**Product**
A four-axis SCARA robot arm on a pedestal, with a gripper for pleated cabin filters. The controller cabinet is bought separately.

**Who needs it, and why**
Machine builders who supply filter packing lines want a ready unit that moves filters from a conveyor to a carton or test station.

**Goals**
- Reach 500 mm; sweep round the base at least 230°.
- Payload 6 kg at the tool end, gripper included; at least 1.5 kg of it for the filter.
- Horizontal tip speed at least 6 m/s with the load raised; vertical at least 1 m/s.
- Repeatability ±0.05 mm.
- Pick and place at any level from 50 to 200 mm above the machine table.
- Filters 70 to 200 mm long and 35 to 70 mm high, squared against one side.
- Grip at least 80 N; the packing line has compressed air at 5 to 6 bar. Fingertips withstand 400 N if the jaws are set onto a wrong part.
- Neither load nor grip may drop when power or air fails.

**Must fit**
- Table: four M12 anchors on a 190 mm square; foot within 280 x 280 mm.
- The arm must also mount without its pedestal, on four M8 bolts on a 150 mm square.
- Cabinet cables: one power plug (size 28), one signal plug (size 23).
- User lines to the outer arm: 15 cores, one network line, two 6 mm air tubes and one 4 mm.

**Constraints**
- At most 40 kg complete; at most 20 kg without pedestal and gripper.
- 200 V; 1,100 W rated drive power in all; IP20, indoors, behind the cell's fence.
- 1,000 a year.
- Cost to make: €7,000 without controller; tooling below €150,000.

**Our shop**
We machine, cut and fold sheet, weld, paint, assemble and test. Regular suppliers cast, forge, extrude, mould plastics and rubber, cut gears, heat-treat, plate and assemble circuit boards.

---

**What the arm has to carry**

I budget 2 kg for the link, 8 kg for the outer arm with its drives and 6 kg at the shaft. These are estimates until parts are weighed.

- Weight at full stretch: 9.81 × (6 × 0.5 + 8 × 0.365 + 2 × 0.11) = 60 N m of tilt at the shoulder.
- Inertia about the shoulder: 6 × 0.5² + 8 × 0.365² + 2 × 0.11² = 2.6 kg m².
- Both joints at full speed, arm straight: the load is pulled inward at 7.33² × 0.225 + 19.9² × 0.275 = 121 m/s², so 6 kg pulls 726 N sideways. With the outer arm's share, the pedestal sees about 1.3 kN and 650 N m; I design it for 700 N m.

**Where the motion comes from**

1. **Lift at the tip.** A lifting column in the base would raise link, arm and load: 16 kg, 157 N. A shaft at the tip raises load and shaft only, about 64 N. The link is 225 mm and the outer arm 275 mm, which gives the 500 mm reach.

2. **One shaft for lift and roll.** A separate screw beside a splined shaft needs a crosshead and a second guide. I buy a 20 mm hollow ball-screw-spline shaft with two driven nuts. The price is that the lift motor must follow every roll, or the shaft screws itself up or down.

3. **Strain-wave reducers at shoulder and elbow.** A planetary gear with 3 arcminutes of play strays 0.44 mm at 500 mm; the brief allows ±0.05. Sizes 25 and 20 give 98 and 56 N m peak, and each brings its own crossed-roller bearing.
   - Shoulder: 98 / 2.6 = 38 rad/s², so 420°/s is reached in about 0.2 s. At 51:1 the 400 W motor turns 3,570 rpm. Its 1.27 N m × 51 = 65 N m exceeds the gear's rated 39, so the gear sets the limit.
   - Elbow: 720°/s needs 6,120 rpm of the motor's 6,500. Its 0.64 × 51 = 33 N m exceeds the gear's 25.

4. **Elbow motor on the elbow's axis.** A motor in the base would need belts through the link. Motor and reducer at the elbow weigh 1.64 kg and add only 1.64 × 0.225² = 0.08 kg m² at the shoulder.

5. **Lift by one belt.** The 200 W motor drives the screw nut through 40 and 48 teeth. Rated force before losses is 0.64 × 1.2 × 2π / 0.02 = 241 N; I rate it at 200 N, against 64 N of weight. At 1.3 m/s the motor turns 4,680 rpm. Its 1.27 N m brake holds 479 N.

6. **Roll by two belts.** The 150 W motor needs 80/18 × 39/18 = 9.63:1 for 4.5 N m. One stage with an 18-tooth pinion would need 173 teeth: 165 mm across even at 3 mm pitch, in an arm 135 mm wide. At the 12 N m peak the belts pull 387 and 145 N. The motor's shaft bears some 80 N across it, so a bearing beyond its pulley takes about two thirds of the 145 N. This motor has a brake too, since a free spline nut would let the shaft turn and sink.

**Structure within 20 kg and the tooling budget**

7. **Three gravity die castings in A356:** base housing, inner link and arm frame. The link from solid would start as a 338 × 122 × 51 mm block, 5.7 kg for a part of about 2 kg. Pressure die casting needs dearer tools than 1,000 a year repays. Casting asks for draft, 1.5 mm of machining stock and rounded cores.

8. **Cover in PC-ABS, moulded without slides.** Every wall leans so that the tool opens straight up. Three holes that face sideways or lie on the slope are drilled afterwards, which is cheaper than moving cores.

9. **Pedestal of 101.6 mm square tube, 4.76 mm wall.** At 98 N m it twists 98,000 × 204.6 / (80,000 × 4.32 × 10⁶) = 0.00006 rad, or 0.03 mm at 500 mm. A 60 mm tube of that wall gives 0.16 mm. With 230 mm of pedestal and a 16 mm mounting plate, the fingertips travel from 29 to 229 mm above the table.

**Holding a filter**

10. **Servo for width, air for grip.** A left- and right-hand screw slide sets both jaws; a guided cylinder of 16 mm bore closes one by 10 mm. At 5 bar it gives 201 mm² × 0.5 = 100 N; a 12 mm bore gives 57. The valve is bistable, a check valve traps the air, and the width motor has a brake. A fixed guide on the beam squares the filter. It stands 15 mm from the shaft's axis, midway between the closed jaws: a 70 mm filter reaches 20 mm to one side of the axis and 50 to the other, and the guide takes up 2 to 28 there. At 75 mm it would miss every filter shorter than 2 × (75 - 13 - 15) = 94 mm. A moulded cover of about 14 g closes in the width belt, which would otherwise run within a finger's reach.

11. **Fingers of 7.94 mm 6061-T6.** At 400 N the legs' root sees 400 × 73 / (2 × 12 × 7.94² / 6) = 116 MPa. The finger block at its screw holes sees 400 × 105 / (31 × 8² / 6) = 127 MPa. The cylinder plate sees at most 400 × 105 / (26 × 7.94² / 6) = 154 MPa, taking its countersinks as if they went right through. The alloy yields at 240.

**Leads, air and earth**

12. Two push-pull plugs sit in a niche low in the base's rear. The outer arm's leads and air tubes rise through one 32 mm conduit to a panel there, gripped by a rubber grommet at each end. Leads in the base have loops, so the connector plate draws back 120 mm while plugged. The gripper's 18 mm hose is clipped to the pedestal, tied to the conduit, held on the cover and clipped at the arm's nose; below that it hangs in a loop for the stroke.

**Making it**

- Cast, machined, painted: base housing, inner link, arm frame.
- Turned, then milled or drilled: shoulder motor plate, nut bracket, four pulleys, idler shaft and housing, roll motor mount, stop collars, gripper hub.
- Laser-cut, with bending, threads or bores as needed: pedestal plates, lift motor plate, roll carrier, lids, panels, fingers.
- Sawn or milled from stock: pedestal column, mounting plate, gripper beam, finger block.
- Moulded: arm cover, lower nut cover, belt cover, grommets.
- Assembled by a supplier: the two circuit boards, one in the base and one in the arm.
- Bought: servos, reducers, screw-spline unit, bearings, belts, three small pulleys, slide, cylinder, valve, connectors, fittings.

**Putting it together**

1. Weld the pedestal; pin and bolt on the mounting plate.
2. Lower the shoulder motor on its plate into the base, bolt down the reducer, then insert its wave generator from the open end.
3. Close the bottom and connector plates; bolt the base down and the link on.
4. On the bench, fit elbow drive, spline nut, roll drive and lift drive to the arm frame.
5. Push the shaft up through both nuts, run its stroke, then tighten the nut bracket and tension the belts.
6. Bolt the arm to the link from below; fit panel, conduit elbow and cover.
7. Clamp on the gripper, push in the plugs, tie the hose.

For service the cover lifts over the conduit's elbow once the hose is untied from it, and the encoders' backup cell comes out from under a screw cap in the niche.

**Check against the brief**

- Reach 500 mm: met. Sweep: met, 264°.
- Payload 6 kg, at least 1.5 kg for the filter: 2 kg remains with a 4 kg gripper, by estimate; to be tested, since the width motor, cylinder and valve put the gripper's centre of mass to one side of the shaft. With the beam across the straight arm at 6 m/s, the width motor alone loads the roll with 0.75 × 0.115 × 86 = 7.4 N m, against its rated 4.5. The whole gripper with its jaws open comes to about 0.19 kg m × 86 = 16 N m, by its parts' estimated masses. That is above the 12 N m peak, so the gripper must be balanced or kept along the arm in fast moves.
- Tip speed: the joints give 7.33 × 0.5 + 12.57 × 0.275 = 7.1 m/s; to be tested at full load. At 6 m/s, arm straight, a 1.5 kg filter still pulls outward with 1.5 × 121 × (6 / 7.1)² = 130 N, against the cylinder's 100 N. In fast moves the controller therefore has to keep the other finger, on the braked screw, to the outside.
- Vertical speed: met, 1.3 m/s on long runs.
- Repeatability: to be tested.
- Levels 50 to 200 mm: met, 29 to 229 mm.
- Filter length: met for gripping; the open jaws span 64 to 230 mm and close by 10. Squaring: to be tested; even a 70 mm filter covers the side guide's full width, but a 200 mm one bears on it over only 26 mm. Height: met, since a 70 mm filter stays 15 mm below the finger screws' heads; the side guide ends 30 mm above the fingertips, so it overlaps a 35 mm filter by only 5 mm.
- Grip: met by calculation, 100 N at 5 bar.
- 400 N at the fingertips: the fingers, finger block and cylinder plate hold by calculation; the bought cylinder and slide are to be tested.
- Nothing drops: the brakes hold by calculation; the trapped air is to be tested.
- Anchors: met, four 14 mm holes on a 190 mm square. M8 pattern: met, 150 mm square. Plugs: met, sizes 28 and 23. User lines: met, 15 cores, one network line, two 6 mm tubes and one 4 mm. Foot: met, 240 mm square.
- Mass: 34 kg complete and 17 kg for the arm, by estimate; to be weighed.
- 200 V: met, by all five motors. Drive power: met, 400 + 200 + 200 + 150 + 150 = 1,100 W.
- IP20: met by calculation at the width belt. Its cover lies flat on the motor bracket and is 30 mm wide, over openings of 28 and 30 mm, so no gap comes near the 12.5 mm that IP20 shuts out; its 14 g come off the filter's share. Missed at the slide: its underside is open 38 mm wide, which leaves 13 mm on each side of the turning screw. It needs a cover strip, which isn't in the model yet. The rest is to be tested.
- Cost and tooling: not costed; both must be, against €7,000 and €150,000, before release. The castings, the slide-free mould and the laser-cut plates serve them.

**Trade-offs I accept**

- With the shaft fully down, the sideways pull acts about 300 mm below the spline nut instead of 100. There the controller has to cut speed to 57% and acceleration to a third, since 0.57² × 300 mm is again about 100.
- The long gripper can reach base and pedestal, and the hose limits the roll short of the shaft's own ±360°. The controller needs zones for both. Neither these nor its limits for fast moves and for the lowered shaft are in the model; they have to be set first.
- Shoulder and elbow have no brakes. They carry no weight about their axes, but can be pushed when unpowered.

**Next steps**

All three hold up the design's release, as do the open points above.

1. Weigh the gripper with its belt cover on.
2. Try the fast moves with 1.5 kg in the jaws, and see that the hose allows that roll.
3. Square 70 mm and 200 mm filters against the side guide, 35 mm high ones included; if they slip or turn, make the guide longer or wider.

design.py (build123d, millimetres) builds the pieces and their assembly, and ends with product, the parts list, where each made piece names the folder of its shop programs. Its other words: bodies: what moves as one, the first standing still; joins: how the copies of a body hold; joints: a tree, each at 0 in the pose drawn; stops: copies that meet at the end of a range; couples: gears, screws, belts and cables; cables: drawn only; order: each copy with the way it comes from, and how far; show: about six seconds of the product at work; stands: false if it is held, hung or bolted down; mounted: what a wall, door or bench holds; in_place: wound, tied or threaded where it sits; yearly: how many are made in a year; spec: the ratings, loads, sizes and flows of such a product; drives: what moves each axis; tools: tool points with their payload; unit: two parts of one bought reducer or screw. Part 1 of 5:

FILE: design.py
"""Four-axis SCARA robot, 6 kg, 500 mm reach, on its pedestal, with a filter gripper."""
import math
from functools import cache
from types import SimpleNamespace as Sizes

from build123d import *


def polar(radius, angle, about=(0, 0)):
    return (about[0] + radius * math.cos(math.radians(angle)), about[1] + radius * math.sin(math.radians(angle)))


def ring_of(count, circle, start=0, about=(0, 0)):
    """Evenly spaced points on a bolt circle."""
    return [polar(circle / 2, start + 360 * k / count, about) for k in range(count)]


def both_sides(*points):
    """The points and their mirror images across the XZ plane."""
    return [(x, side * y) for x, y in points for side in (1, -1)]


def left_and_right(*points):
    """The points and their mirror images across the YZ plane."""
    return [(side * x, y) for x, y in points for side in (1, -1)]


def mirrored(*points):
    """A closed outline from its half on the +y side."""
    return [*points, *[(x, -y) for x, y in reversed(points)]]


def rise(run, angle):
    return run * math.tan(math.radians(angle))


def pitch_radius(form, teeth):
    return teeth * form.pitch / (2 * math.pi)


def belt_drive(form, teeth, first, second, width):
    """A toothed belt on two pulleys, with the centre distance that its length gives."""
    r1, r2, length = pitch_radius(form, first), pitch_radius(form, second), teeth * form.pitch
    centres = length / 2
    for _ in range(30):
        lean = math.asin((r1 - r2) / centres)
        centres = (length - r1 * (math.pi + 2 * lean) - r2 * (math.pi - 2 * lean)) / (2 * math.cos(lean))
    return Sizes(form=form, teeth=teeth, first=first, second=second, width=width, r1=r1, r2=r2, centres=centres, lean=lean)


LINK_LENGTH, ARM_LENGTH, STROKE = 225, 275, 200
SHOULDER_RANGE, ELBOW_RANGE, ROLL_RANGE = 132, 150, 360
SHOULDER_ANGLE, ELBOW_ANGLE, ROLL_ANGLE, LIFT_ABOVE = -102.5, 85.5, -112, 2
OVERRUN = 0.5  # degrees from the end of a range to the buffer
LINK_Z, ARM_Z, QUILL_Z, GRIPPER_Z = 189, 253, 150, 135  # heights above the foot's underside
QUILL_AT = (ARM_LENGTH, 0)

# Screws and general sizes
PITCH = {3: 0.5, 4: 0.7, 5: 0.8, 6: 1.0, 8: 1.25, 10: 1.5}
TAP_DRILL = {3: 2.5, 4: 3.3, 5: 4.2, 6: 5.0, 8: 6.8, 10: 8.5}
CLEAR = {3: 3.4, 4: 4.5, 5: 5.5, 6: 6.6, 8: 9.0, 10: 11.0}
CAP_HEAD = {3: (5.5, 2.5), 4: (7, 3), 5: (8.5, 4), 8: (13, 6), 10: (16, 8)}  # ISO 4762: head, key
BUTTON_HEAD = {3: (5.7, 1.65, 2), 4: (7.6, 2.2, 2.5), 5: (9.5, 2.75, 3)}  # ISO 7380: head, height, key
SUNK_HEAD = {3: (6.72, 2), 4: (8.96, 2.5)}  # ISO 10642: head, key
COUNTERBORE = {4: 7.6, 5: 9.2, 10: 18}
FLATS = {3: 5.5, 4: 7, 5: 8}  # of standoffs
CLINCH_HOLE = {3: 4.2, 4: 5.4}
DRILL_POINT = 140
LEAD_IN, PILOT_PLAY = 0.5, 0.04  # chamfer of bores and spigots; what comes off a spigot
EDGE_BREAK = 0.5  # the chamfer on cut edges that a hand meets
STOCK, DRAFT, CORE_CORNER, CORE_FLOOR = 1.5, 1.5, 3.5, 2  # machining stock, draft and inside radii of the gravity die castings
LID_T, PLATE_T, SHEET_T, PANEL_T = 3.04, 4.76, 1.52, 1.9
WASHER = {4: Sizes(bore=4.3, d=9, t=0.8), 5: Sizes(bore=5.3, d=10, t=1), 8: Sizes(bore=8.4, d=16, t=1.6)}  # ISO 7089
HEAVY_WASHER, SADDLE_WASHER = Sizes(bore=5.3, d=15, t=2), Sizes(bore=4.3, d=12, t=1)  # DIN 7349 M5 and ISO 7093 M4
WELD_STUD = Sizes(d=4, length=12, flange=5.5, flange_t=1, neck=2)  # ISO 13918 PT
LOCK_WASHER = Sizes(bore=4.1, d=7.6, t=0.9, split=0.3)  # DIN 127 B, M4
LID_GAP, LID_SINK = 0.4, 3.3
CORD, GROOVE_W, GROOVE_DEPTH = 1.5, 2.38, 1.15  # O-rings and their grooves

# Bought drive units. Servo flanges 60 and 40: pilots 50 and 30, bolt circles 70 and 46, shafts 14 and 8.
SERVO_KEY, IDLER_KEY, PULLEY_KEY = Sizes(width=5, length=16, sunk=3, at=19), Sizes(width=4, length=10, sunk=2.5, at=24.5), Sizes(width=3, length=10, sunk=1.8, at=16)  # DIN 6885 A
SERVO_60 = dict(side=60, corner=6, flange=8, pilot=50, pilot_h=3, screw=5, holes=ring_of(4, 70, 45), shaft=14, reach=30, collar=8, key=SERVO_KEY, rotor=30, cap=54, cap_h=22, plug=10)
SHOULDER_SERVO = Sizes(length=104, brake=False, plug_y=7, **SERVO_60)
ELBOW_SERVO = Sizes(length=82, brake=False, plug_y=7, **SERVO_60)
LIFT_SERVO = Sizes(length=98, brake=True, plug_y=-7, **SERVO_60)
SMALL_SERVO = Sizes(length=115, brake=True, plug_y=7, side=40, corner=4, flange=5.5, pilot=30, pilot_h=2.5, screw=4, holes=ring_of(2, 46, 45), shaft=8, reach=25, collar=0, key=PULLEY_KEY, rotor=20, cap=36, cap_h=20, plug=8)
# Hat-type strain wave units, sizes 25 and 20, each with its crossed roller bearing
SHOULDER_GEAR = Sizes(outer=110, ring_h=20, race=88, spline=85, height=31, teeth=63.5, pilot=72, screw=4, ring_holes=ring_of(12, 102, 15), output_holes=ring_of(16, 77), ring_seal=84, output_seal=66, grease=60)
ELBOW_GEAR = Sizes(outer=90, ring_h=17, race=73, spline=70, height=27, teeth=50.8, pilot=58, screw=3, ring_holes=ring_of(12, 84, 15), output_holes=ring_of(16, 62), ring_seal=70, output_seal=53, grease=47)
GEAR_RATIO = 51  # 51 to 1, with the flexspline held and the circular spline as output
MOTOR_SETBACK, GEAR_PILOT_H, GENERATOR_HUB, HUB_BORE, GREASE_DEPTH, MOTOR_SEAL = 16, 2, 28, 32, 3, 54
PILOT_SEAL = 51  # the O-ring round the elbow motor's pilot; it lies against the wall of a recess, and the flange squeezes it
PILOT_RECESS_D, PILOT_RECESS_Z = PILOT_SEAL + 2 * CORD, MOTOR_SETBACK - GROOVE_DEPTH
GENERATOR_TOP = SHOULDER_SERVO.reach - MOTOR_SETBACK + 1.5
END_WASHER = Sizes(d=20, t=2.5, nose=13.5, nose_h=1)

# Pedestal and mounting plate
PEDESTAL = Sizes(at=(0, -20), top=(180, 170), column=101.6, wall=4.76, corner=8, plate=12.7)
PEDESTAL_H, PEDESTAL_FOOT, PEDESTAL_VENT, ANCHORS, ANCHOR_HOLE = 230, 240, 40, left_and_right((95, 95), (95, -95)), 14
MOUNT_T, MOUNT_HALF, MOUNT_FRONT, MOUNT_REAR, MOUNT_CORNER = 16, 100, 78, -148, 3
MOUNT_NOTCH_HALF, MOUNT_NOTCH_END, MOUNT_NOTCH_R = 52, -100, 10
MOUNT_EARTH = (60, -140)
PEDESTAL_HOLES, PEDESTAL_THREAD, PEDESTAL_SEAT = left_and_right((62, 42), (62, -82)), 10, 5.5
PEDESTAL_DOWELS = left_and_right((72, -20))

# Base
BASE_H, BASE_R, BASE_REAR, BASE_WALL, BASE_ROOF, BASE_DRAFT = 177, 65, -130, 6, 12, 1
FOOT_T, FOOT_HALF, FOOT_FRONT, FOOT_CORNER, FOOT_EDGE = 10, 86, 71, 8, 1
FOOT_BOLTS = left_and_right((75, 55), (75, -95))  # four M8 on a 150 mm square
FOOT_DOWELS, FOOT_DOWEL, DOWEL_L = left_and_right((75, -66), (50, 60)), 6, 16
MOUNT_DOWELS = FOOT_DOWELS[1:3]  # the diagonal pair that is pinned
PIN_LAND, PIN_PRESS = 1, 0.02  # the second pin of each pair has a p6 shank and a diamond head, which lets the holes' distance stray
SIDE_HOLES = [(y, z) for y in (-111, -35) for z in (37, 116)]  # M4, for the user's fittings
RATING_PLATE = Sizes(size=(96, 58), t=0.5, y=-74, z=76)
JAMB, WINDOW_HALF, BASE_BORE = 14, 48, 88
CONDUIT_AT, CONDUIT_THREAD, CONDUIT_PITCH, CONDUIT_D, CONDUIT_BORE, FITTING_D, FITTING_H = (0, -107), 36, 1.5, 32, 28, 46, 44
BOTTOM_R, BOTTOM_SCREW_R = 68, BASE_R - BASE_WALL / 2  # the screws stand in the middle of the wall
BOTTOM_SCREWS = left_and_right((BOTTOM_SCREW_R, -118), (BOTTOM_SCREW_R, -40), polar(BOTTOM_SCREW_R, 45))
MOTOR_PLATE_D, MOTOR_PLATE_T = 112, 10
STOP_SCREW, STOP_L, STOP_TAP, BUFFER_D, BUFFER_H, SHOULDER_STOP_R, ELBOW_STOP_R = 10, 16, 18.5, 22, 10, 82, 62


def stop_angle(limit, radius):
    """Where a fixed stop screw stands, so that the buffer meets it just past the range."""
    return limit + OVERRUN + 2 * math.degrees(math.asin((BUFFER_D + CAP_HEAD[STOP_SCREW][0]) / 4 / radius))


SHOULDER_STOPS = left_and_right(polar(SHOULDER_STOP_R, 90 - stop_angle(SHOULDER_RANGE, SHOULDER_STOP_R)))
ELBOW_STOP = (LINK_LENGTH - ELBOW_STOP_R, 0)
ELBOW_BUFFERS = both_sides(polar(ELBOW_STOP_R, 180 - stop_angle(ELBOW_RANGE, ELBOW_STOP_R)))

# Mastering. A key lies in a notch of base and link with the shoulder at 0, and a pin passes through link and arm with the elbow at 90;
# lift and roll are set by the shaft's end face and its flat
DATUM, NOTCH_R, NOTCH_DEPTH, PIN_R, PIN_WAY = 6, 59.5, 4, 58, 55
LINK_PIN, ARM_PIN = polar(PIN_R, PIN_WAY + 90, (LINK_LENGTH, 0)), polar(PIN_R, PIN_WAY)

# Connector plate, as seen from behind the base: x across, y up
REAR_HALF, REAR_LOW, REAR_TOP = 60, 2, 175
REAR_SCREWS = left_and_right((55, 169), (55, 92), (55, 16))
NICHE_W, NICHE_H, NICHE_DEPTH, NICHE_Y, NICHE_LAP = 74, 92, 50, 56, 1.3
POWER_AT, SIGNAL_AT = (18, 68), (-18, 68)
POWER = Sizes(thread=28, flange=34, nose=30, plug=34, nut=32)  # circular connector, size 28
SIGNAL = Sizes(thread=20, flange=26, nose=23, plug=27, nut=24)  # size 23
# Both plugs are of the push-pull kind: they latch when pushed home, and a pull on the sleeve, which stands out of the niche, frees them
PLUG_L, PLUG_SLEEVE = 78, (49, 72)
LATCH = Sizes(at=7.5, h=2, barb=0.4, w=6, slit=0.8, root=20)
BATTERY_AT, HOLDER_THREAD, HOLDER_L = (0, 30), 20, 56
REAR_AIR_6, REAR_AIR_4, REAR_DSUB, REAR_LAN = [(-37, 145), (-17, 145)], (-37, 121), (-4, 119), (37, 146)
BLANK_AT, BLANK_THREAD, EARTH_AT = (11, 148), 25, (47, 26)
INNER_EARTHS = left_and_right((24, 28))  # on the back of the niche
AIR_THREAD = {6: 14, 4: 12}
DSUB = Sizes(screws=33.3, window=(27, 10.5), flange=(39, 12.5))  # DA-15
JACK_POST = Sizes(flats=4.75, h=4.5, bore=2.85, pitch=0.635, deep=4)  # for the 4-40 UNC screws of its plug
LAN = Sizes(screws=27, window=(15, 17), flange=(34, 18))  # RJ45
BACKUP_BOARD = Sizes(size=(64, 44), holes=left_and_right((28, 18), (28, -18)), at=(0, -56), stand=8)
BACKUP_PLUGS = Sizes(signal=(-14, -13), trunk=(14, -13), encoder=(14, 14), cell=(-17, 14), spare=(-7, 14))
BOARD_T, BOARD_CORNER, BOARD_HOLE, HEADER_H = 1.6, 2, 3.2, 6

# Inner link: z from its underside
LINK_H, LINK_R1, LINK_R2, LINK_WAIST_X, LINK_WALL, LINK_EDGE = 51, 61, 52, 70, 5, 2
SCALLOP_X, SCALLOP_RAMP, SCALLOP_END, SCALLOP_Z, SCALLOP_DEPTH = 52, 14, 190, 32, 3
SKIRT_BORE, SKIRT_DEPTH, LINK_WEB, LID_POCKET = 113, 24, 10, 90
SHOULDER_SEAT = BASE_H + MOTOR_PLATE_T + SHOULDER_GEAR.height - LINK_Z
ELBOW_SEAT = ARM_Z - ELBOW_GEAR.height - LINK_Z
ELBOW_RECESS, ELBOW_RECESS_Z, ELBOW_PAD, LINK_RIB, LINK_RIB_X, LINK_RIB_Z = 92, 42.5, 74, 4, 120, 8
SHOULDER_LID_D, SHOULDER_LID_SCREWS = 108, ring_of(4, 98)
LINK_USER_HOLES = both_sides((64, 20))
LINK_LID_X, LINK_LID_HALF = 95, 47
LINK_LID_SCREWS = both_sides((105, 41), (160, 41), polar(42, 40, (LINK_LENGTH, 0)))
LINK_LID_WAYS = [90, -90, 90, -90, 40, -40]

# Outer arm: x from the elbow toward the shaft, z from the elbow gear's flange
ARM_REAR, ARM_REAR_HALF, ARM_WIDE_X, ARM_HALF, ARM_NOSE_R, ARM_CORNERS = -52, 26, 12, 68, 48, (18, 30)
COVER_WALL, COVER_LOW, COVER_LEDGE, COVER_STEP, COVER_TOP, COVER_LEAN, COVER_EDGE = 2.5, -2, 51, 2.5, 182.4, 4.5, 3
HOOD_X, HOOD_SLOPE, HOOD_LOW, HOOD_R, HOOD_TAPER = 128, 24, 119, 33, 8.4
NOSE_Z, NOSE_EDGE, SHOULDER_X, SHOULDER_SLOPE = 107, 5, 252, 20
CHANNEL_R, COVER_SCREWS = 6.5, both_sides((-5, 46), (232, 40.5))
CHANNEL_WAYS = [124, -124, 86, -86]
GRIP_AT, GRIP_R, GRIP_Z = (171, 53), 11, 126
STRIP_HALF, STRIP_Z, STRIP_TIP_Z, SLIT, STRIP_SCREWS = 12.5, 76, 65, 2, (8.5, 61)
COVER_OPENING = mirrored((-60, STRIP_HALF + 1), (-28, STRIP_HALF + 1), (-10, 30), (122, 30))
ELBOW_ROOM = 32  # the opening's radius round the conduit's elbow
QUILL_HOLE, PILLAR_HOLE, COVER_HOLE = 44, 9, 5
COVER_BLEND = 1.5  # the radius between the cover's roof and its walls, inside
SLIT_RELIEF = Sizes(w=10, lean=3, least=0.1)
DECK, FLOOR_LOW, FLOOR_TOP, RIM, COVER_GAP, POST_R = 48, 1, 5.5, 3.5, 0.8, 5.5
ELBOW_BOSS_R, ELBOW_BOSS_Z, TIP_BOSS_R, TIP_BOSS_Z, TOWER_BORE, TOWER_X = 46, 14, 33.5, -10, 66, 270
BELT_WAY_X, BELT_WAY_Z = 264, 15  # the long belt's way past the tower's corner
STOP_PAD = (72, 26)  # how far the thick floor reaches over the elbow's buffers
CUP = Sizes(flange=89, top=73.6, knee=-24, neck=46, neck_z=-38, bottom=-48, wall=2, blend=1, screws=ring_of(3, 82, 60, QUILL_AT))

# The gripper's hose: a clip on the pedestal, three ties on the conduit, a saddle screwed to the hood, and a clip on the arm frame's nose, which takes the loop's pull
HOSE_SADDLE = Sizes(at=(192, -27), turn=-12, length=16, w=14, h=10, hose_z=17, floor=2.2, well=8)
TIE = Sizes(w=4.8, t=1.3, head=(8, 6, 5))
HOSE_CLIP = Sizes(w=12, t=0.8, liner=1.5, lip=0.8, bend=1.5, gap=0.2, hole=5.3, screw=17.5, end=23.5, run=7.5, arc=297, wide=14.4)
NOSE_CLIP = Sizes(way=10, z=8, flat=43.2, stand=15, notch=11, tilt=8)
COLUMN_CLIP = Sizes(x=22.5, z=85, stand=50)
CLIP_STUD = 8

# User panel, with its rear strip
PILLAR_H, PILLARS, STRIP_FEET, LEG_HALF, PANEL_BEND = 130, both_sides((20, 42)), both_sides((-36.5, 22)), 17, 2
PANEL_Z = DECK + PILLAR_H
PANEL_OUTLINE = [(-28, LEG_HALF), (-9, 31.5), (10, 33), (15, 47.5), (40, 47.5), (124, 41)]
FOOT_OUTLINE = [(-41, LEG_HALF), (-41, 23), (-36.5, 27), (-31.5, 27)]
PANEL_SCREWS = both_sides((38, 38), (108, 35))
ARM_CONDUIT_AT, ELBOW_RISE, ELBOW_BEND, ELBOW_SWIVEL, LAMP_AT, LAMP_THREAD = (4, 0), 38, 42, 122, (37, -15), 12
BUTTON_AT, BUTTON_THREAD, ARM_LAN, ARM_DSUB, ARM_EARTH = (49, 0), 12, (69, -13), (102, -21), (51, -24)
ARM_AIR_6, ARM_AIR_4 = [(97, 20), (97, 0)], (113, 10)
ARM_BOARD = Sizes(size=(44, 58), holes=left_and_right((17, 24), (17, -24)), at=(210, 0), stand=12)
ARM_PLUGS = Sizes(trunk=(-15, 0), elbow=(0, 23), lift=(0, 14), roll=(0, -23), lift_brake=(-13, -14), roll_brake=(11, -17), lamp=(-13, 14), button=(13, 14))
SADDLE = Sizes(at=[(170, 34), (128, 34)], stand=25, foot=10, foot_t=2.5, hoop=(6, 10.5), window=(15, 19), sill=6, wall=2)  # they carry the leads past the lift motor

# The leads in the conduit: the diameter of each, and its radius and angle in the grommets
LEADS = dict(trunk=(7, 0, 0), air_4=(4, 7, 0), earth=(2.5, 11.5, 0), air_a=(6, 9.5, 45), air_b=(6, 9.5, 90), roll=(5, 9.5, 135), lift=(5, 9.5, 180),
             network=(5, 9.5, -135), elbow=(6, 9.5, -90), user=(6, 9.5, -45))
GROMMET = Sizes(d=28.8, length=10, flange=34, flange_t=2, turn=135)

# Screw-spline unit 20 x 20: 48 mm nut bodies, 64 mm flanges with six holes on 56; tool end 20 h7 with a 14 bore and a 1 mm flat
QUILL_D, QUILL_BORE, QUILL_L, QUILL_LEAD, QUILL_PLAIN, TRACK_R, QUILL_FLAT = 20, 14, 445, 20, 54, 1.6, 1
NUT_BODY, NUT_FLANGE, NUT_FLANGE_T, NUT_CORE, NUT_HOLES = 48, 64, 6, 38, ring_of(6, 56, 30)
SPLINE_NUT = Sizes(seat=5, body=23, low=-47, high=12, holes=ring_of(4, 30, 45))  # z from the flange's seat
SCREW_NUT = Sizes(seat=63, body=15, low=-17, high=28, holes=ring_of(4, 31, 45))
COLLAR = Sizes(d=40, h=14, screw_x=15, seat=7, slit=1.6, buffer=8, buffer_d=28)
NUT_BUFFER = Sizes(bore=20.6, d=30, h=25)
BRACKET = Sizes(flange=81, flange_t=7, pilot_h=4, bore=53, roof=50, notch_x=-8, land=15, screws=ring_of(4, 74))

# Belts and pulleys. GT tooth forms: a round root between two tip radii. All three belts run under the deck's plates;
# each has one pulley with two flanges, and the other flanged underneath. At the peak they pull 62 N (lift), 387 N (long) and 145 N (short).
GT3 = Sizes(pitch=3, land=0.38, back=0.8, tooth=1.1, root=1.7, tip=0.8, groove=1.984, depth=1.2, edge=0.3)
GT5 = Sizes(pitch=5, land=0.57, back=1.2, tooth=1.85, root=2.8, tip=1.2, groove=3.175, depth=2.0, edge=0.5)
LIFT_BELT = belt_drive(GT3, 125, 48, 40, 9)
LONG_BELT, LONG_BELT_Z = belt_drive(GT5, 102, 39, 18, 15), 26
SHORT_BELT, SHORT_BELT_Z = belt_drive(GT3, 91, 80, 18, 10), 42
LIFT_WAY, LONG_WAY, SHORT_WAY = 183, 184, 131
LIFT_AT = polar(LIFT_BELT.centres, LIFT_WAY, QUILL_AT)
IDLER_AT = polar(LONG_BELT.centres, LONG_WAY, QUILL_AT)
ROLL_AT = polar(SHORT_BELT.centres, SHORT_WAY, IDLER_AT)
NUT_PULLEY_BORE, NUT_PULLEY_SKIRT, PULLEY_RIM = 21, 1.5, 2
SPLINE_PULLEY = Sizes(drive=LONG_BELT, holes=SPLINE_NUT.holes, flange_t=1.2, h=17.5, seat=8)
SCREW_PULLEY = Sizes(drive=LIFT_BELT, holes=SCREW_NUT.holes, flange_t=1.2, h=10.5, seat=6.2)
LIFT_PULLEY = Sizes(face=10, flange_t=1, hub=22)
IDLER_PULLEY = Sizes(flange=78, flange_t=1.2, face=12, web=3, rim=66, hub=22, nose=17, h=13)
IDLER_SHAFT = Sizes(d=12, face=16.5, pinion=18, z=17.5, length=71.5, tap=10)
PINION_FLANGE = Sizes(d=34, flat=28, flare=0.5, t=3, nose=10, nose_h=1, play=0.1)  # both stand 1.5 over the belt's back
IDLER_BEARING = Sizes(bore=12, outer=28, width=8, race=19, track=1.5, flange=30.5, flange_t=1.8, spacer=25, end_play=0.1)  # F6001; the end play keeps the pair from being preloaded
IDLER_HOUSING = Sizes(d=33, flange=48, flange_t=4, screws=ring_of(4, 41, 45))
# A 40-flange servo bears some 80 N across its shaft. A bearing beyond its pulley takes two thirds of the short belt's pull, and leaves it 45 N.
ROLL_PULLEY = Sizes(face=11.3, flange=20, flange_t=1, shoulder=17.5, shoulder_h=1, press=0.01, set_l=2.5)
ROLL_BEARING = Sizes(bore=15, outer=24, width=5, race=17.9, track=1, flange=None)  # 6802; its outer ring floats, since the motor's bearings locate the shaft
ROLL_COLLAR_H = 6

# Sliding plates, in the arm's coordinates
SLIDE, SLOT_W, LIFT_PLATE_T = 4, 4.8, 7.94
LIFT_OUTLINE = [(123, -37), (137, -37), (141, -48.5), *mirrored((160, -48.5), (203, -44.5), (220, -29), (232, -29)), (123, 48.5)]
LIFT_SLOTS = both_sides((150, 42), (195, 38))
CARRIER_OUTLINE = [(35, -51.5), (133, -51.5), (133, -40), (119, -40), (119, 51), (31, 54), (31, 30), (41, 3), (41, -11), (35, -16)]
CARRIER_SLOTS = [(43, -21), (126, -46), (110, 44), (49, -44)]
ROLL_MOUNT = Sizes(flange=72, outline=[*mirrored((-1, 28), (22, 28), (28, 22)), (-29, 0)], corner=4, slots=both_sides((17, 22)), cup=31, window=(-18, -1), back=-1)  # about the motor's axis, x toward the idler

# Gripper: x toward its motor, z from the top of its beam
BEAM = Sizes(w=63.5, h=38.1, wall=4.76, start=-165, end=172, slots=[(-125, 60), (-62, 36), (64, 50), (132, 56)], slot_w=10, slot_z=-20)
HUB = Sizes(d=44, h=50, flange=66, flange_t=8, screws=left_and_right((22, 16), (22, -16)), clamps=(27, 42), screw_x=15.5, seat=9, set_z=33, shoulder=QUILL_Z - GRIPPER_Z)
HUB_DOWELS, HUB_DOWEL, HUB_DOWEL_L = [(12, 24), (-12, -24)], 4, 12
MODULE = Sizes(w=50, h=30, block=14, axis=-22.5, carriage=40, table=-42, at=135, far=-128, travel=(-80, 3), lead=5, back=-14, way=19, screw=12)
MODULE_SCREWS, BOX_SCREWS = both_sides((70, 15), (150, 15)), [(-159, 0), (-93, -16)]
CARRIAGE_HOLES, MODULE_END_HOLES = left_and_right((12, 10), (12, -10)), left_and_right((20.5, -12), (20.5, -29))
GRIPPER_BELT = belt_drive(GT3, 55, 20, 20, 9)
GRIPPER_MOTOR_Z = MODULE.axis + GRIPPER_BELT.centres
MOTOR_BRACKET = Sizes(t=7.94, upper=46, top=53, window=(28, 24), corner=4, slide=2)
BELT_COVER = Sizes(half=15, h=23.5, wall=2, edge=3, play=1, lug=4, screws=left_and_right((18.5, 4)))  # placed as on the bracket
CYLINDER = Sizes(w=64, h=30, length=53, x=150, plate=8, stroke=10, rod=8, guide=10, guide_y=23, holes=both_sides((10, 12), (43, 12)), end_holes=left_and_right((27, 10.5), (27, -10.5)))  # guided cylinder, bore 16
JAW_T = 7.94
CYLINDER_PLATE = Sizes(start=-20, end=66, w=44)
FORK = Sizes(half=48, top=-52, bar=26, leg=12, rung=-100, rung_h=10, tip=-154, screws=both_sides((-65, 12)))
FORK_BLOCK = Sizes(length=36, w=40, h=36, floor=8, wall=10)
GUIDE = Sizes(x=15, w=26, top=-12, step=-43, out=60, tip=-124, bend=5, screws=[(-7, -20), (7, -20)])
VALVE = Sizes(x=150, z=-18, length=80, w=25.5, h=20, coil=25, screws=(-28, 4), ports=(-16, -6))
JUNCTION_BOX = Sizes(x=-126, y=10, length=54, w=70, h=48, wall=3, boss=8, lug=3)
TERMINALS = Sizes(x=(-24, -12), y=(-20, 8), top=36)  # on the box's rear wall, 31 from the gland
LEAD_ENTRY = Sizes(thread=20, pitch=1.5, at=-8, z=28, bore=15, seat=14, length=24)  # in the box's end
AIR_ENTRY = Sizes(thread=AIR_THREAD[6], pitch=1, at=16, z=15)  # beside it, for the union
HOSE_ENTRY = Sizes(thread=25, pitch=1.5, at=-8, z=22, bore=15, seat=18.2, length=28)  # in its far side
MOTOR_PULLEY = Sizes(hub=16, hub_h=6, flange_t=1, face=11.3)
HOSE_D, HOSE_END = 18, 10


# ---------------------------------------------------------------- Features that many pieces share

BOTTOM = (Align.CENTER, Align.CENTER, Align.MIN)
TOP = (Align.CENTER, Align.CENTER, Align.MAX)
FLIP = Rot(180, 0, 0)


def at(points, z=0, flip=False):
    """Places at the points, at height z; flipped ones look down."""
    return [Pos(x, y, z) * FLIP if flip else Pos(x, y, z) for x, y in points]


def turned(*outline):
    """A solid of revolution about Z from (radius, z) corners."""
    with BuildPart() as body:
        with BuildSketch(Plane.XZ):
            Polygon(*outline, align=None)
        revolve(axis=Axis.Z)
    return body.part


def rod(d, low, high):
    with BuildPart() as body:
        with Locations((0, 0, low)):
            Cylinder(d / 2, high - low, align=BOTTOM)
    return body.part


def drafted(d, start, end, draft=DRAFT):
    """A cast boss or core that has the diameter d at start and narrows toward end."""
    return turned((0, start), (d / 2, start), (d / 2 - rise(abs(end - start), draft), end), (0, end))


def prism(sketch, start, end, taper=0):
    """The sketch, from height start to height end, narrowing by the taper."""
    with BuildPart() as body:
        with BuildSketch(Plane.XY.offset(start)):
            add(sketch)
        extrude(amount=end - start, taper=taper)
    return body.part


def lug(centre, way, radius):
    """Leaves a cast boss standing in the pocket being sketched; it runs out toward way into the next wall."""
    with Locations(centre if way is None else polar(15, way, centre)):
        Circle(radius, mode=Mode.SUBTRACT) if way is None else SlotCenterToCenter(30, 2 * radius, rotation=way, mode=Mode.SUBTRACT)


def hollow(plan, start, end):
    """Cored pockets with round corners and a rounded floor; they narrow from start to end."""
    with BuildPart() as pockets:
        for face in plan.faces():
            with BuildSketch(Plane.XY.offset(start)):
                add(face)
                offset(amount=-CORE_CORNER)
                offset(amount=CORE_CORNER)
            extrude(amount=end - start, taper=DRAFT)
        fillet(pockets.edges().filter_by_position(Axis.Z, end - 0.01, end + 0.01), CORE_FLOOR)
    return pockets.part


def rounded(points, radius):
    with BuildSketch() as outline:
        Polygon(*points, align=None)
        fillet(outline.vertices(), radius)
    return outline.sketch


def rims(body, *heights):
    """The outer edges of the level faces at those heights."""
    return [e for f in body.faces().filter_by(Plane.XY) if any(abs(f.center().Z - z) < 0.01 for z in heights) for e in f.outer_wire().edges()]


def round_holes(d, points):
    with Locations(*points):
        Circle(d / 2, mode=Mode.SUBTRACT)


def drill_depth(d, depth):
    """The full diameter under a blind thread goes three pitches deeper."""
    return depth + 3 * PITCH[d]


@cache
def tapped(d, depth):
    """A blind tapped hole, from z = 0 down."""
    r, deep = TAP_DRILL[d] / 2, drill_depth(d, depth)
    return turned((0, 0), (d / 2, 0), (d / 2, -depth), (r, -depth), (r, -deep), (0, -deep - rise(r, 90 - DRILL_POINT / 2)))


def sink_diameter(d):
    return round(SUNK_HEAD[d][0] + 0.08, 2)


@cache
def countersunk(d, depth):
    """A clearance hole with the countersink for an ISO 10642 head, from z = 0 down."""
    head, r = sink_diameter(d) / 2, CLEAR[d] / 2
    return turned((0, 0), (head, 0), (r, r - head), (r, -depth), (0, -depth))


def seat(d, depth):
    """A bored seat with its lead-in, from z = 0 down."""
    return turned((0, 0), (d / 2 + LEAD_IN, 0), (d / 2, -LEAD_IN), (d / 2, -depth), (0, -depth))


def seal_groove(bore):
    """The groove for an O-ring of that bore, from z = 0 down."""
    r = (bore + CORD) / 2
    return turned((r - GROOVE_W / 2, 0), (r + GROOVE_W / 2, 0), (r + GROOVE_W / 2, -GROOVE_DEPTH), (r - GROOVE_W / 2, -GROOVE_DEPTH))


def cut(tool, places=(Location(),)):
    """Takes the tool out of the part being built, at each place."""
    with Locations(*places):
        add(tool, mode=Mode.SUBTRACT)


def join(body, places=(Location(),)):
    with Locations(*places):
        add(body)


def tip_radius(form, teeth):
    return pitch_radius(form, teeth) - form.land


def groove_centres(form, teeth):
    """For the groove on +x: the centres of its root radius and of its tip radius on +y, which touch."""
    tip = tip_radius(form, teeth)
    root, edge, apart = tip - form.depth + form.groove / 2, tip + 0.02 - form.edge, form.groove / 2 + form.edge
    return Vector(root, 0), Vector(*polar(edge, math.degrees(math.acos((root ** 2 + edge ** 2 - apart ** 2) / (2 * root * edge)))))


def pulley_grooves(form, teeth, low, high):
    """The flared grooves of a toothed pulley; the first lies on +x."""
    root, edge = groove_centres(form, teeth)
    flank, crest, clear = [(p.X, p.Y) for p in (edge + (root - edge).normalized() * form.edge, edge + edge.normalized() * form.edge, edge + edge.normalized() * form.groove)]
    with BuildSketch() as groove:
        with BuildLine():
            ThreePointArc(flank, (root.X - form.groove / 2, 0), (flank[0], -flank[1]))
            mirror(RadiusArc(crest, flank, form.edge), Plane.XZ)
            Polyline(*mirrored(crest, clear))
        make_face()
    with BuildPart() as grooves:
        with BuildSketch(Plane.XY.offset(low)):
            with PolarLocations(0, teeth):
                add(groove.sketch)
        extrude(amount=high - low)
    return grooves.part


def datum_notch(start):
    """A notch for the mastering key, from a radius out along +x, and from z = 0 down."""
    with BuildPart() as notch:
        with BuildSketch():
            SlotCenterPoint((start + 2 * DATUM, 0), (start, 0), DATUM)
        extrude(amount=-NOTCH_DEPTH)
    return notch.part


# ---------------------------------------------------------------- Pedestal and base


def base_plan(radius, rear):
    """Round at the front, square at the rear."""
    with BuildSketch() as plan:
        with BuildLine():
            Polyline((-radius, 0), (-radius, rear), (radius, rear), (radius, 0))
            ThreePointArc((radius, 0), (0, radius), (-radius, 0))
        make_face()
    return plan.sketch


def pedestal_top_blank():
    with BuildSketch() as blank:
        with Locations(PEDESTAL.at):
            RectangleRounded(*PEDESTAL.top, PEDESTAL.corner)
    return blank.sketch


def make_pedestal_top():
    with BuildPart() as plate:
        add(prism(pedestal_top_blank(), 0, PEDESTAL.plate))
        cut(rod(PEDESTAL_THREAD, 0, PEDESTAL.plate), at(PEDESTAL_HOLES))
        cut(rod(FOOT_DOWEL, 0, PEDESTAL.plate), at(PEDESTAL_DOWELS))
        chamfer(plate.faces().filter_by(Plane.XY).edges(), EDGE_BREAK)
    return plate.part


COLUMN_H = PEDESTAL_H - 2 * PEDESTAL.plate
ON_COLUMN = Pos(COLUMN_CLIP.x, -PEDESTAL.column / 2, COLUMN_CLIP.z) * Rot(90, 0, 0)


def make_pedestal_column():
    p = PEDESTAL
    with BuildPart() as column:
        with BuildSketch():
            RectangleRounded(p.column, p.column, p.corner)
            RectangleRounded(p.column - 2 * p.wall, p.column - 2 * p.wall, p.corner - p.wall, mode=Mode.SUBTRACT)
        extrude(amount=COLUMN_H)
        cut(rod(5, -p.wall, 0), [ON_COLUMN])
    return column.part


def pedestal_foot_blank():
    with BuildSketch() as blank:
        RectangleRounded(PEDESTAL_FOOT, PEDESTAL_FOOT, PEDESTAL.corner)
        round_holes(ANCHOR_HOLE, ANCHORS)
        round_holes(PEDESTAL_VENT, [(0, 0)])
    return blank.sketch


def make_pedestal_foot():
    with BuildPart() as plate:
        add(prism(pedestal_foot_blank(), 0, PEDESTAL.plate))
        chamfer(plate.faces().filter_by(Plane.XY).edges(), EDGE_BREAK)
    return plate.part


def mount_plan():
    with BuildSketch() as plan:
        Polygon(*[(y, x) for x, y in mirrored((MOUNT_FRONT, MOUNT_HALF), (MOUNT_REAR, MOUNT_HALF), (MOUNT_REAR, MOUNT_NOTCH_HALF), (MOUNT_NOTCH_END, MOUNT_NOTCH_HALF))], align=None)
        fillet(plan.vertices().group_by(Axis.Y)[1], MOUNT_NOTCH_R)
        fillet(plan.vertices().group_by(Axis.Y)[0] + plan.vertices().group_by(Axis.Y)[-1], MOUNT_CORNER)
    return plan.sketch


def make_mounting_plate():
    with BuildPart() as plate:
        extrude(mount_plan(), amount=MOUNT_T, dir=(0, 0, 1))
        chamfer(rims(plate, 0, MOUNT_T), EDGE_BREAK)
        cut(rod(8, 0, MOUNT_T), at(FOOT_BOLTS))
        cut(rod(CLEAR[PEDESTAL_THREAD], 0, MOUNT_T), at(PEDESTAL_HOLES))
        cut(rod(COUNTERBORE[PEDESTAL_THREAD], PEDESTAL_SEAT, MOUNT_T), at(PEDESTAL_HOLES))
        cut(rod(FOOT_DOWEL, 0, MOUNT_T), at(PEDESTAL_DOWELS + MOUNT_DOWELS))
        cut(tapped(4, 8), at([MOUNT_EARTH], MOUNT_T))
    return plate.part


BASE_CAST_REAR = BASE_REAR - STOCK - rise(BASE_H + 2 * STOCK, BASE_DRAFT)


def base_outside():
    """The casting's outer form, with stock on its top, underside and rear."""
    with BuildPart() as body:
        add(prism(base_plan(BASE_R, BASE_CAST_REAR), -STOCK, BASE_H + STOCK, BASE_DRAFT))
        fillet(rims(body, BASE_H + STOCK), 3)
        with BuildSketch(Plane.XY.offset(-STOCK)) as foot:
            with Locations((0, BASE_CAST_REAR)):
                Rectangle(2 * FOOT_HALF, FOOT_FRONT - BASE_CAST_REAR, align=(Align.CENTER, Align.MIN))
            fillet(foot.vertices().group_by(Axis.Y)[-1], FOOT_CORNER)
        extrude(amount=FOOT_T + STOCK, taper=BASE_DRAFT)
        fillet([e for e in rims(body, FOOT_T) if e.center().Y > BASE_R + 1 or abs(e.center().X) > FOOT_HALF - 1], FOOT_EDGE)
        root = [e for e in rims(body, FOOT_T) if abs(e.center().X) < BASE_R + 1 and BASE_REAR < e.center().Y < BASE_R + 1]
        fillet(root, 2)
    return body.part


def base_core():
    """The room inside, the window behind the connector plate, and the cored holes in the roof."""
    ceiling = BASE_H - BASE_ROOF
    with BuildPart() as core:
        with BuildSketch(Plane.XY.offset(-STOCK)) as plan:
            add(base_plan(BASE_R - BASE_WALL, BASE_REAR + JAMB - rise(ceiling, BASE_DRAFT)))
            fillet(plan.vertices().group_by(Axis.Y)[0], 7)
        extrude(amount=ceiling + STOCK, taper=BASE_DRAFT)
        fillet(core.edges().group_by(Axis.Z)[-1], 3)
        with BuildSketch(Plane.XY.offset(-STOCK)):
            with Locations((0, BASE_REAR)):
                Rectangle(2 * (WINDOW_HALF + rise(ceiling, BASE_DRAFT)), 4 * JAMB)
        extrude(amount=ceiling + STOCK, taper=BASE_DRAFT)
        add(drafted(BASE_BORE - 2 * STOCK, ceiling, BASE_H + STOCK))
        join(drafted(CONDUIT_THREAD - 4 * STOCK, ceiling, BASE_H + STOCK), at([CONDUIT_AT]))
    return core.part


def make_base_housing():
    with BuildPart() as base:
        add(base_outside())
        cut(base_core())
        with Locations((0, BASE_REAR, 0)):  # machined top, underside and rear
            Box(4 * FOOT_HALF, 4 * FOOT_HALF, BASE_H, align=(Align.CENTER, Align.MIN, Align.MIN), mode=Mode.INTERSECT)
        cut(prism(base_plan(BOTTOM_R + LID_GAP, BASE_REAR - 1), 0, LID_SINK))
        chamfer(rims(base, 0), EDGE_BREAK)
        chamfer([e for e in base.faces().sort_by(Axis.Y)[0].edges() if e.center().Z > 2 * EDGE_BREAK], EDGE_BREAK)
        cut(tapped(3, 7), at(BOTTOM_SCREWS, LID_SINK, flip=True))
        cut(seat(CLEAR[8], FOOT_T), at(FOOT_BOLTS, FOOT_T))
        cut(seat(FOOT_DOWEL, FOOT_T), at(FOOT_DOWELS, FOOT_T))
        cut(seat(BASE_BORE, BASE_ROOF), [Pos(0, 0, BASE_H)])
        cut(datum_notch(NOTCH_R), [Pos(0, 0, BASE_H) * Rot(0, 0, 180)])
        for d, points in ((SHOULDER_GEAR.screw, SHOULDER_GEAR.ring_holes), (STOP_SCREW, SHOULDER_STOPS), (CONDUIT_THREAD, [CONDUIT_AT])):
            cut(rod(d, -BASE_ROOF, 0), at(points, BASE_H))
        cut(tapped(4, 8), [Pos(x, BASE_REAR, z) * Rot(90, 0, 0) for x, z in REAR_SCREWS])
        cut(rod(4, BASE_R - 2 * BASE_WALL, BASE_R), [Pos(0, y, z) * Rot(0, side, 0) for y, z in SIDE_HOLES for side in (90, -90)])
        chamfer([e for e in base.edges(Select.NEW) if e.is_closed and abs(e.center().X) > BASE_R - BASE_WALL], LEAD_IN)
    return base.part


# ---------------------------------------------------------------- Inner link


def link_plan(inset=0):
    """A round end at each joint; the shoulder's blends into the parallel flanks."""
    big, small = LINK_R1 - inset, LINK_R2 - inset
    blend = (LINK_WAIST_X ** 2 - LINK_R1 ** 2 + LINK_R2 ** 2) / (2 * (LINK_R1 - LINK_R2))
    x, y = polar(big, math.degrees(math.atan2(LINK_R2 + blend, LINK_WAIST_X)))
    with BuildSketch() as plan:
        with BuildLine():
            ThreePointArc((x, y), (-big, 0), (x, -y))
            RadiusArc((x, -y), (LINK_WAIST_X, -small), blend + inset)
            Line((LINK_WAIST_X, -small), (LINK_LENGTH, -small))
            ThreePointArc((LINK_LENGTH, -small), (LINK_LENGTH + small, 0), (LINK_LENGTH, small))
            Line((LINK_LENGTH, small), (LINK_WAIST_X, small))
            RadiusArc((LINK_WAIST_X, small), (x, y), blend + inset)
        make_face()
    return plan.sketch


def scallop(z, side):
    """What the recess in one flank takes at height z; its wall leans with the draft, and its end toward the shoulder is a ramp."""
    flank, high = LINK_R2 - rise(SCALLOP_Z + STOCK, DRAFT), z - SCALLOP_Z
    ramp, lean = SCALLOP_RAMP * high / (LINK_H + STOCK + 1 - SCALLOP_Z), rise(high, DRAFT)
    deep = flank - SCALLOP_DEPTH - lean
    corners = [(SCALLOP_X + SCALLOP_RAMP / 2 - ramp, LINK_R1), (SCALLOP_X + SCALLOP_RAMP - ramp, deep), (SCALLOP_END - 4 * SCALLOP_RAMP, deep), (SCALLOP_END, flank + 1 - lean), (SCALLOP_END, LINK_R1)]
    with BuildSketch() as plan:
        Polygon(*[(x, side * y) for x, y in corners[::side]], align=None)
    return plan.sketch


def link_outside():
    """The casting's outer form: scalloped flanks, cored pockets in the top, stock on top and underside."""
    top = LINK_H + STOCK
    with BuildPart() as body:
        add(prism(link_plan(), -STOCK, LINK_H, DRAFT))
        fillet(body.edges().group_by(Axis.Z)[-1], LINK_EDGE)
        add(prism(link_plan(rise(top, DRAFT) + LINK_EDGE + 0.1), LINK_H, top, DRAFT))
        for side in (1, -1):
            for z in (SCALLOP_Z, top + 1):
                with BuildSketch(Plane.XY.offset(z)):
                    add(scallop(z, side))
            loft(ruled=True, mode=Mode.SUBTRACT)
        cut(drafted(LID_POCKET - 2 * STOCK, top, SHOULDER_SEAT + LINK_WEB + STOCK))
        cut(drafted(ELBOW_RECESS - 2 * STOCK, top, ELBOW_RECESS_Z + STOCK), [Pos(LINK_LENGTH, 0)])
        cut(drafted(ELBOW_GEAR.spline - 2 * STOCK, ELBOW_RECESS_Z + STOCK, ELBOW_SEAT + STOCK), [Pos(LINK_LENGTH, 0)])
    return body.part


def link_core():
    """The ribbed hollow under the link and the pocket for the shoulder gear."""
    elbow, under_web = (LINK_LENGTH, 0), ELBOW_SEAT - LINK_WEB
    with BuildSketch() as under_ribs:
        with Locations((LINK_LENGTH / 2, 0)):
            SlotCenterToCenter(LINK_LENGTH, 2 * (LINK_R2 - LINK_WALL - SCALLOP_DEPTH / 2))
        Circle(SKIRT_BORE / 2 + LINK_WALL, mode=Mode.SUBTRACT)
        lug((SHOULDER_STOP_R, 0), 180, BUFFER_D / 2)
        for screw, way in zip(LINK_LID_SCREWS, LINK_LID_WAYS):
            lug(screw, way, 4)
    with BuildSketch() as under_elbow:
        add(under_ribs.sketch)
        with Locations((LINK_RIB_X, 0)):
            Rectangle(LINK_RIB, 2 * LINK_R2, mode=Mode.SUBTRACT)
            Rectangle(2 * (ELBOW_STOP[0] - LINK_RIB_X), LINK_RIB, mode=Mode.SUBTRACT)
        lug(ELBOW_STOP, None, STOP_SCREW)
    with BuildSketch() as bays:
        add(under_elbow.sketch)
        with Locations((LINK_LENGTH - ELBOW_RECESS / 2 - LINK_WALL, 0)):
            Rectangle(3 * LINK_R2, 2 * LINK_R2, align=(Align.MIN, Align.CENTER), mode=Mode.SUBTRACT)
        lug(ELBOW_STOP, 0, STOP_SCREW)
        for hole in LINK_USER_HOLES:
            lug(hole, 180, 4)
    with BuildPart() as core:
        for plan, ceiling in ((under_ribs, LINK_RIB_Z), (under_elbow, under_web + 1), (bays, LINK_H - LINK_WALL)):
            add(hollow(plan.sketch, -STOCK, ceiling))
        cut(drafted(ELBOW_PAD, under_web + 1, under_web - STOCK), at([elbow]))
        add(drafted(SKIRT_BORE - 2 * STOCK, -STOCK, SKIRT_DEPTH - STOCK))
        add(drafted(SHOULDER_GEAR.spline - 2 * STOCK, SKIRT_DEPTH - STOCK, SHOULDER_SEAT - STOCK))
    return core.part


def link_lid_plan(gap=0):
    half = LINK_LID_HALF + gap
    with BuildSketch() as plan:
        with BuildLine():
            Polyline((LINK_LENGTH, half), (LINK_LID_X - gap, half), (LINK_LID_X - gap, -half), (LINK_LENGTH, -half))
            ThreePointArc((LINK_LENGTH, -half), (LINK_LENGTH + half, 0), (LINK_LENGTH, half))
        make_face()
        fillet(plan.vertices().group_by(Axis.X)[0], 8 + gap)
    return plan.sketch


def make_inner_link():
    elbow = Pos(LINK_LENGTH, 0)
    with BuildPart() as link:
        add(link_outside())
        cut(link_core())
        split(bisect_by=Plane.XY)
        split(bisect_by=Plane.XY.offset(LINK_H), keep=Keep.BOTTOM)  # the elbow's dust seal runs on the faced top
        chamfer(rims(link, 0), EDGE_BREAK)
        for side in (1, -1):
            cut(prism(scallop(LINK_H, side), LINK_H - EDGE_BREAK, LINK_H + EDGE_BREAK, -45))
        # Shoulder: the gear goes in from below, its screws from above
        cut(seat(SKIRT_BORE, SKIRT_DEPTH), [FLIP])
        cut(seat(SHOULDER_GEAR.spline, SHOULDER_SEAT - SKIRT_DEPTH), [Pos(0, 0, SKIRT_DEPTH) * FLIP])
        cut(rod(SHOULDER_GEAR.grease, SHOULDER_SEAT, SHOULDER_SEAT + GREASE_DEPTH))
        cut(seal_groove(SHOULDER_GEAR.output_seal), [Pos(0, 0, SHOULDER_SEAT) * FLIP])
        cut(rod(LID_POCKET, SHOULDER_SEAT + LINK_WEB, LINK_H))
        cut(rod(CLEAR[SHOULDER_GEAR.screw], 0, LINK_WEB), at(SHOULDER_GEAR.output_holes, SHOULDER_SEAT))
        cut(seat(SHOULDER_LID_D + 2 * LID_GAP, LID_SINK), [Pos(0, 0, LINK_H)])
        cut(tapped(3, 7), at(SHOULDER_LID_SCREWS, LINK_H - LID_SINK))
        cut(tapped(4, 5), at(LINK_USER_HOLES, LINK_H))
        cut(tapped(STOP_SCREW, STOP_TAP), at([(SHOULDER_STOP_R, 0)], flip=True))
        cut(datum_notch(SKIRT_BORE / 2 - DATUM), [Rot(0, 0, 90) * FLIP])
        # Elbow: the gear goes in from above, its screws from below
        cut(seat(ELBOW_RECESS, LINK_H - ELBOW_RECESS_Z), [elbow * Pos(0, 0, LINK_H)])
        cut(seat(ELBOW_GEAR.spline, ELBOW_RECESS_Z - ELBOW_SEAT), [elbow * Pos(0, 0, ELBOW_RECESS_Z)])
        cut(rod(ELBOW_GEAR.grease, ELBOW_SEAT - GREASE_DEPTH, ELBOW_SEAT), [elbow])
        cut(seal_groove(ELBOW_GEAR.output_seal), [elbow * Pos(0, 0, ELBOW_SEAT)])
        cut(rod(ELBOW_PAD + 1, LID_SINK, ELBOW_SEAT - LINK_WEB), [elbow])
        cut(rod(CLEAR[ELBOW_GEAR.screw], -LINK_WEB, 0), [elbow * p for p in at(ELBOW_GEAR.output_holes, ELBOW_SEAT)])
        cut(tapped(STOP_SCREW, STOP_TAP), at([ELBOW_STOP], LINK_H))
        cut(rod(DATUM, ELBOW_SEAT - LINK_WEB, LINK_H), at([LINK_PIN]))
        cut(prism(link_lid_plan(LID_GAP), 0, LID_SINK))
        cut(prism(link_lid_plan(LID_GAP + EDGE_BREAK), 0, 2 * EDGE_BREAK, 45))
        cut(tapped(3, 7), at(LINK_LID_SCREWS, LID_SINK, flip=True))
    return link.part


# ---------------------------------------------------------------- Arm cover


def arm_plan(inset=0):
    """Faceted at the rear, tapering to a round nose."""
    run = ARM_LENGTH - ARM_WIDE_X
    normal = math.degrees(math.atan2(ARM_HALF, -run) - math.acos(ARM_NOSE_R / math.hypot(run, ARM_HALF)))
    x, y = polar(ARM_NOSE_R, normal, QUILL_AT)
    with BuildSketch() as plan:
        with BuildLine():
            Polyline(*mirrored((x, y), (ARM_WIDE_X, ARM_HALF), (ARM_REAR, ARM_REAR_HALF)))
            ThreePointArc((x, -y), (ARM_LENGTH + ARM_NOSE_R, 0), (x, y))
        make_face()
        rear, wide = plan.vertices().group_by(Axis.X)[:2]
        fillet(rear, ARM_CORNERS[0])
        fillet([v for v in plan.vertices() if abs(v.X - ARM_WIDE_X) < 0.01], ARM_CORNERS[1])
        if inset:
            offset(amount=-inset)
    return plan.sketch

def below(*profile):
    """All that lies under a side profile of (x, z) corners."""
    with BuildPart() as room:
        with BuildSketch(Plane.XZ):
            Polygon(*profile, (profile[-1][0], 0), (profile[0][0], 0), align=None)
        extrude(amount=2 * ARM_HALF, both=True)
    return room.part


def channel(centre, way, radius, floor):
    """An upright scoop in the cover's wall, open toward way; it widens upward."""
    with BuildSketch() as plan:
        with Locations(polar(10, way, centre)):
            SlotCenterToCenter(20, 2 * radius, rotation=way)
    return prism(plan.sketch, floor, COVER_TOP + 1, -DRAFT)


UPPER_INSET = rise(COVER_LEDGE - COVER_LOW, DRAFT) + COVER_STEP


def cover_form(wall=0):
    """The cover's outside; with a wall, the room inside it."""
    ledge, top, far = (DECK if wall else COVER_LEDGE), COVER_TOP - wall, ARM_LENGTH + 2 * ARM_NOSE_R
    upper = prism(arm_plan(UPPER_INSET + wall - rise(COVER_LEDGE - ledge, COVER_LEAN)), ledge, top, COVER_LEAN)
    with BuildSketch() as hood_plan:
        x, y = polar(HOOD_R - wall, 90 - HOOD_TAPER, QUILL_AT)
        with BuildLine():
            Polyline(*mirrored((x, y), (2 * ARM_REAR, y + rise(x - 2 * ARM_REAR, HOOD_TAPER))))
            ThreePointArc((x, -y), (ARM_LENGTH + HOOD_R - wall, 0), (x, y))
        make_face()
    with BuildPart() as hood:
        add(upper)
        add(prism(hood_plan.sketch, DECK, top, COVER_LEAN), mode=Mode.INTERSECT)
        knee = HOOD_X - rise(wall, HOOD_SLOPE / 2)
        foot, low = knee + rise(COVER_TOP - HOOD_LOW, 90 - HOOD_SLOPE), HOOD_LOW - wall
        add(below((2 * ARM_REAR, top), (knee, top), (foot, low), (far, low)), mode=Mode.INTERSECT)
        roofs = [f for f in hood.faces() if f.normal_at().Z > 0.8]
        fillet([e for f in roofs for e in f.edges()], COVER_BLEND if wall else COVER_EDGE)
    with BuildPart() as shoulders:
        add(upper)
        knee, nose = SHOULDER_X - rise(wall, SHOULDER_SLOPE / 2), NOSE_Z - wall
        add(below((ARM_HALF, nose + rise(knee - ARM_HALF, SHOULDER_SLOPE)), (knee, nose), (far, nose)), mode=Mode.INTERSECT)
        roofs = [f for f in shoulders.faces() if f.normal_at().Z > 0.8]
        fillet([e for f in roofs for e in f.edges() if abs(e.center().Y) > 1 or e.center().X > ARM_LENGTH], NOSE_EDGE - wall)
    with BuildPart() as form:
        add(prism(arm_plan(wall), COVER_LOW, ledge, DRAFT))
        fillet(form.edges().group_by(Axis.Z)[-1], COVER_GAP if wall else COVER_STEP - 0.5)
        add(hood.part)
        add(shoulders.part)
        cut(Compound([channel(centre, way, CHANNEL_R + wall, ledge) for centre, way in zip(COVER_SCREWS, CHANNEL_WAYS)]))
        if wall:
            fillet([e for e in form.edges(Select.NEW) if e.bounding_box().size.Z > COVER_LEDGE / 2], wall / 2)
        else:  # the hood's root, round the nose
            ahead = [e for e in form.edges() if e.center().X > COVER_SCREWS[-1][0] + CHANNEL_R + COVER_WALL]
            fillet([e for e in ahead if hood.part.is_inside(e.center(), 0.01) and shoulders.part.is_inside(e.center(), 0.01)], COVER_WALL / 2)
        for centre, way in zip(both_sides(GRIP_AT), CHANNEL_WAYS[2:]):
            cut(channel(centre, way, GRIP_R + wall, GRIP_Z - wall))
    return form.part


def strip_place(z, depth=0):
    """On the cover's leaning rear wall at height z, looking out of it; depth goes inward."""
    x = ARM_REAR + UPPER_INSET + rise(z - COVER_LEDGE, COVER_LEAN)
    return Pos(x, 0, z) * Rot(0, COVER_LEAN - 90, 0) * Pos(0, 0, -depth)


def nose_place(radius):
    """Where the hose clip's standoff passes that radius of the nose, looking out; x runs level."""
    return Pos(*QUILL_AT, NOSE_CLIP.z) * Rot(0, 0, NOSE_CLIP.way + 90) * Rot(90, 0, 0) * Pos(0, 0, radius)


def nose_notch(beyond=0):
    """The cover lifts off the standoff by this notch in its skirt."""
    r, deep = NOSE_CLIP.notch / 2, NOSE_CLIP.z - COVER_LOW
    with BuildSketch() as section:
        with BuildLine():
            Polyline((-r, 0), (-r - rise(deep, 2 * DRAFT), -deep), (r + rise(deep, 2 * DRAFT), -deep), (r, 0))
            ThreePointArc((r, 0), (0, r), (-r, 0))
        make_face()
    return nose_place(ARM_NOSE_R) * prism(section.sketch, -2 * COVER_WALL, beyond)


def slit_relief():
    """Behind its slit the skirt thins toward the rim, so that the mould's halves shut on a face that leans."""
    r, high = SLIT_RELIEF, DECK - COVER_LOW
    with BuildSketch() as plan:
        with Locations((ARM_REAR + COVER_WALL - r.least - rise(high, r.lean) + rise(high, DRAFT), 0)):
            Rectangle(r.w, r.w, align=(Align.MIN, Align.CENTER))
    return prism(plan.sketch, COVER_LOW, DECK, r.lean)


SADDLE_PLACE = Pos(*HOSE_SADDLE.at, COVER_TOP - rise(HOSE_SADDLE.at[0] - HOOD_X, HOOD_SLOPE)) * Rot(0, HOOD_SLOPE, 0)


def cover_moulding():
    """The cover lifts over the conduit's elbow, whichever way that is swivelled, and hangs on the conduit; the user panel's strip closes its slit rear."""
    with BuildPart() as cover:
        add(cover_form())
        cut(cover_form(COVER_WALL))
        cut(slit_relief())
        with BuildSketch(Plane.YZ.offset(2 * ARM_REAR)):
            half = [(COVER_LOW, SLIT / 2), (STRIP_TIP_Z, SLIT / 2 + 0.6), (STRIP_Z, STRIP_HALF), (COVER_TOP + 1, STRIP_HALF + 1)]
            Polygon(*[(y, z) for z, y in mirrored(*half)], align=None)
        extrude(amount=-1.5 * ARM_REAR, mode=Mode.SUBTRACT)
        with BuildSketch(Plane.XY.offset(COVER_TOP - COVER_WALL - 0.01)) as opening:
            Polygon(*COVER_OPENING, align=None)
            fillet([v for v in opening.vertices() if v.X > ARM_REAR], 5)
            with Locations(ARM_CONDUIT_AT):
                Circle(ELBOW_ROOM)
        extrude(amount=2 * COVER_WALL, mode=Mode.SUBTRACT)
        cut(drafted(QUILL_HOLE + 1, COVER_TOP - 2 * COVER_LEDGE / 3, DECK + COVER_LEDGE, 1), at([QUILL_AT]))
        cut(rod(COVER_HOLE, DECK, COVER_LEDGE), at(COVER_SCREWS))
        cut(rod(COVER_HOLE, -COVER_WALL, 0), at(PANEL_SCREWS, COVER_TOP))
        cut(rod(PILLAR_HOLE, -COVER_WALL, 0), at(PILLARS, COVER_TOP))
        cut(nose_notch())
    return cover.part


def make_arm_cover():
    y, z = STRIP_SCREWS
    with BuildPart() as cover:
        add(cover_moulding())
        cut(rod(COVER_HOLE, -COVER_WALL - 1, 1), [strip_place(z) * Pos(0, side * y) for side in (1, -1)])
        cut(rod(CLEAR[4], -COVER_WALL - 1, 1), [SADDLE_PLACE])
    return cover.part


def cup_form(wall=0):
    """The lower nut cover's outside; with a wall, the room in and over it. Each bend has the blend's radius inside, and one wall more outside."""
    top, neck, flange, lift = CUP.top / 2 - wall, CUP.neck / 2 - wall, CUP.flange / 2, rise(wall, 22)
    over, under = FLOOR_LOW + wall, FLOOR_LOW + wall - CUP.wall
    root, knee, throat = (top, under), (top - 0.7, CUP.knee + lift), (neck + 0.3, CUP.neck_z + lift)
    with BuildPart() as form:
        with BuildSketch(Plane.XZ) as section:
            Polygon((0, over), (flange, over), (flange - rise(CUP.wall, DRAFT), under), root, knee, throat, (neck, CUP.bottom), (0, CUP.bottom), align=None)
            for corner, radius in ((root, CUP.blend + wall), (knee, CUP.blend + CUP.wall - wall), (throat, CUP.blend + wall)):
                fillet(section.vertices().sort_by_distance(corner)[0], radius)
        revolve(axis=Axis.Z)
    return form.part


def make_nut_cover():
    with BuildPart() as cup:
        add(cup_form())
        cut(cup_form(CUP.wall))
        cut(rod(CLEAR[3], -CUP.wall, 0), [Pos(-ARM_LENGTH, 0) * p for p in at(CUP.screws, FLOOR_LOW)])
    return cup.part


# ---------------------------------------------------------------- Arm frame

FRAME_INSET = COVER_WALL + COVER_GAP + rise(FLOOR_LOW - COVER_LOW, DRAFT)
BRACKET_POST = polar(BRACKET.flange / 2 - 3, 180, QUILL_AT)
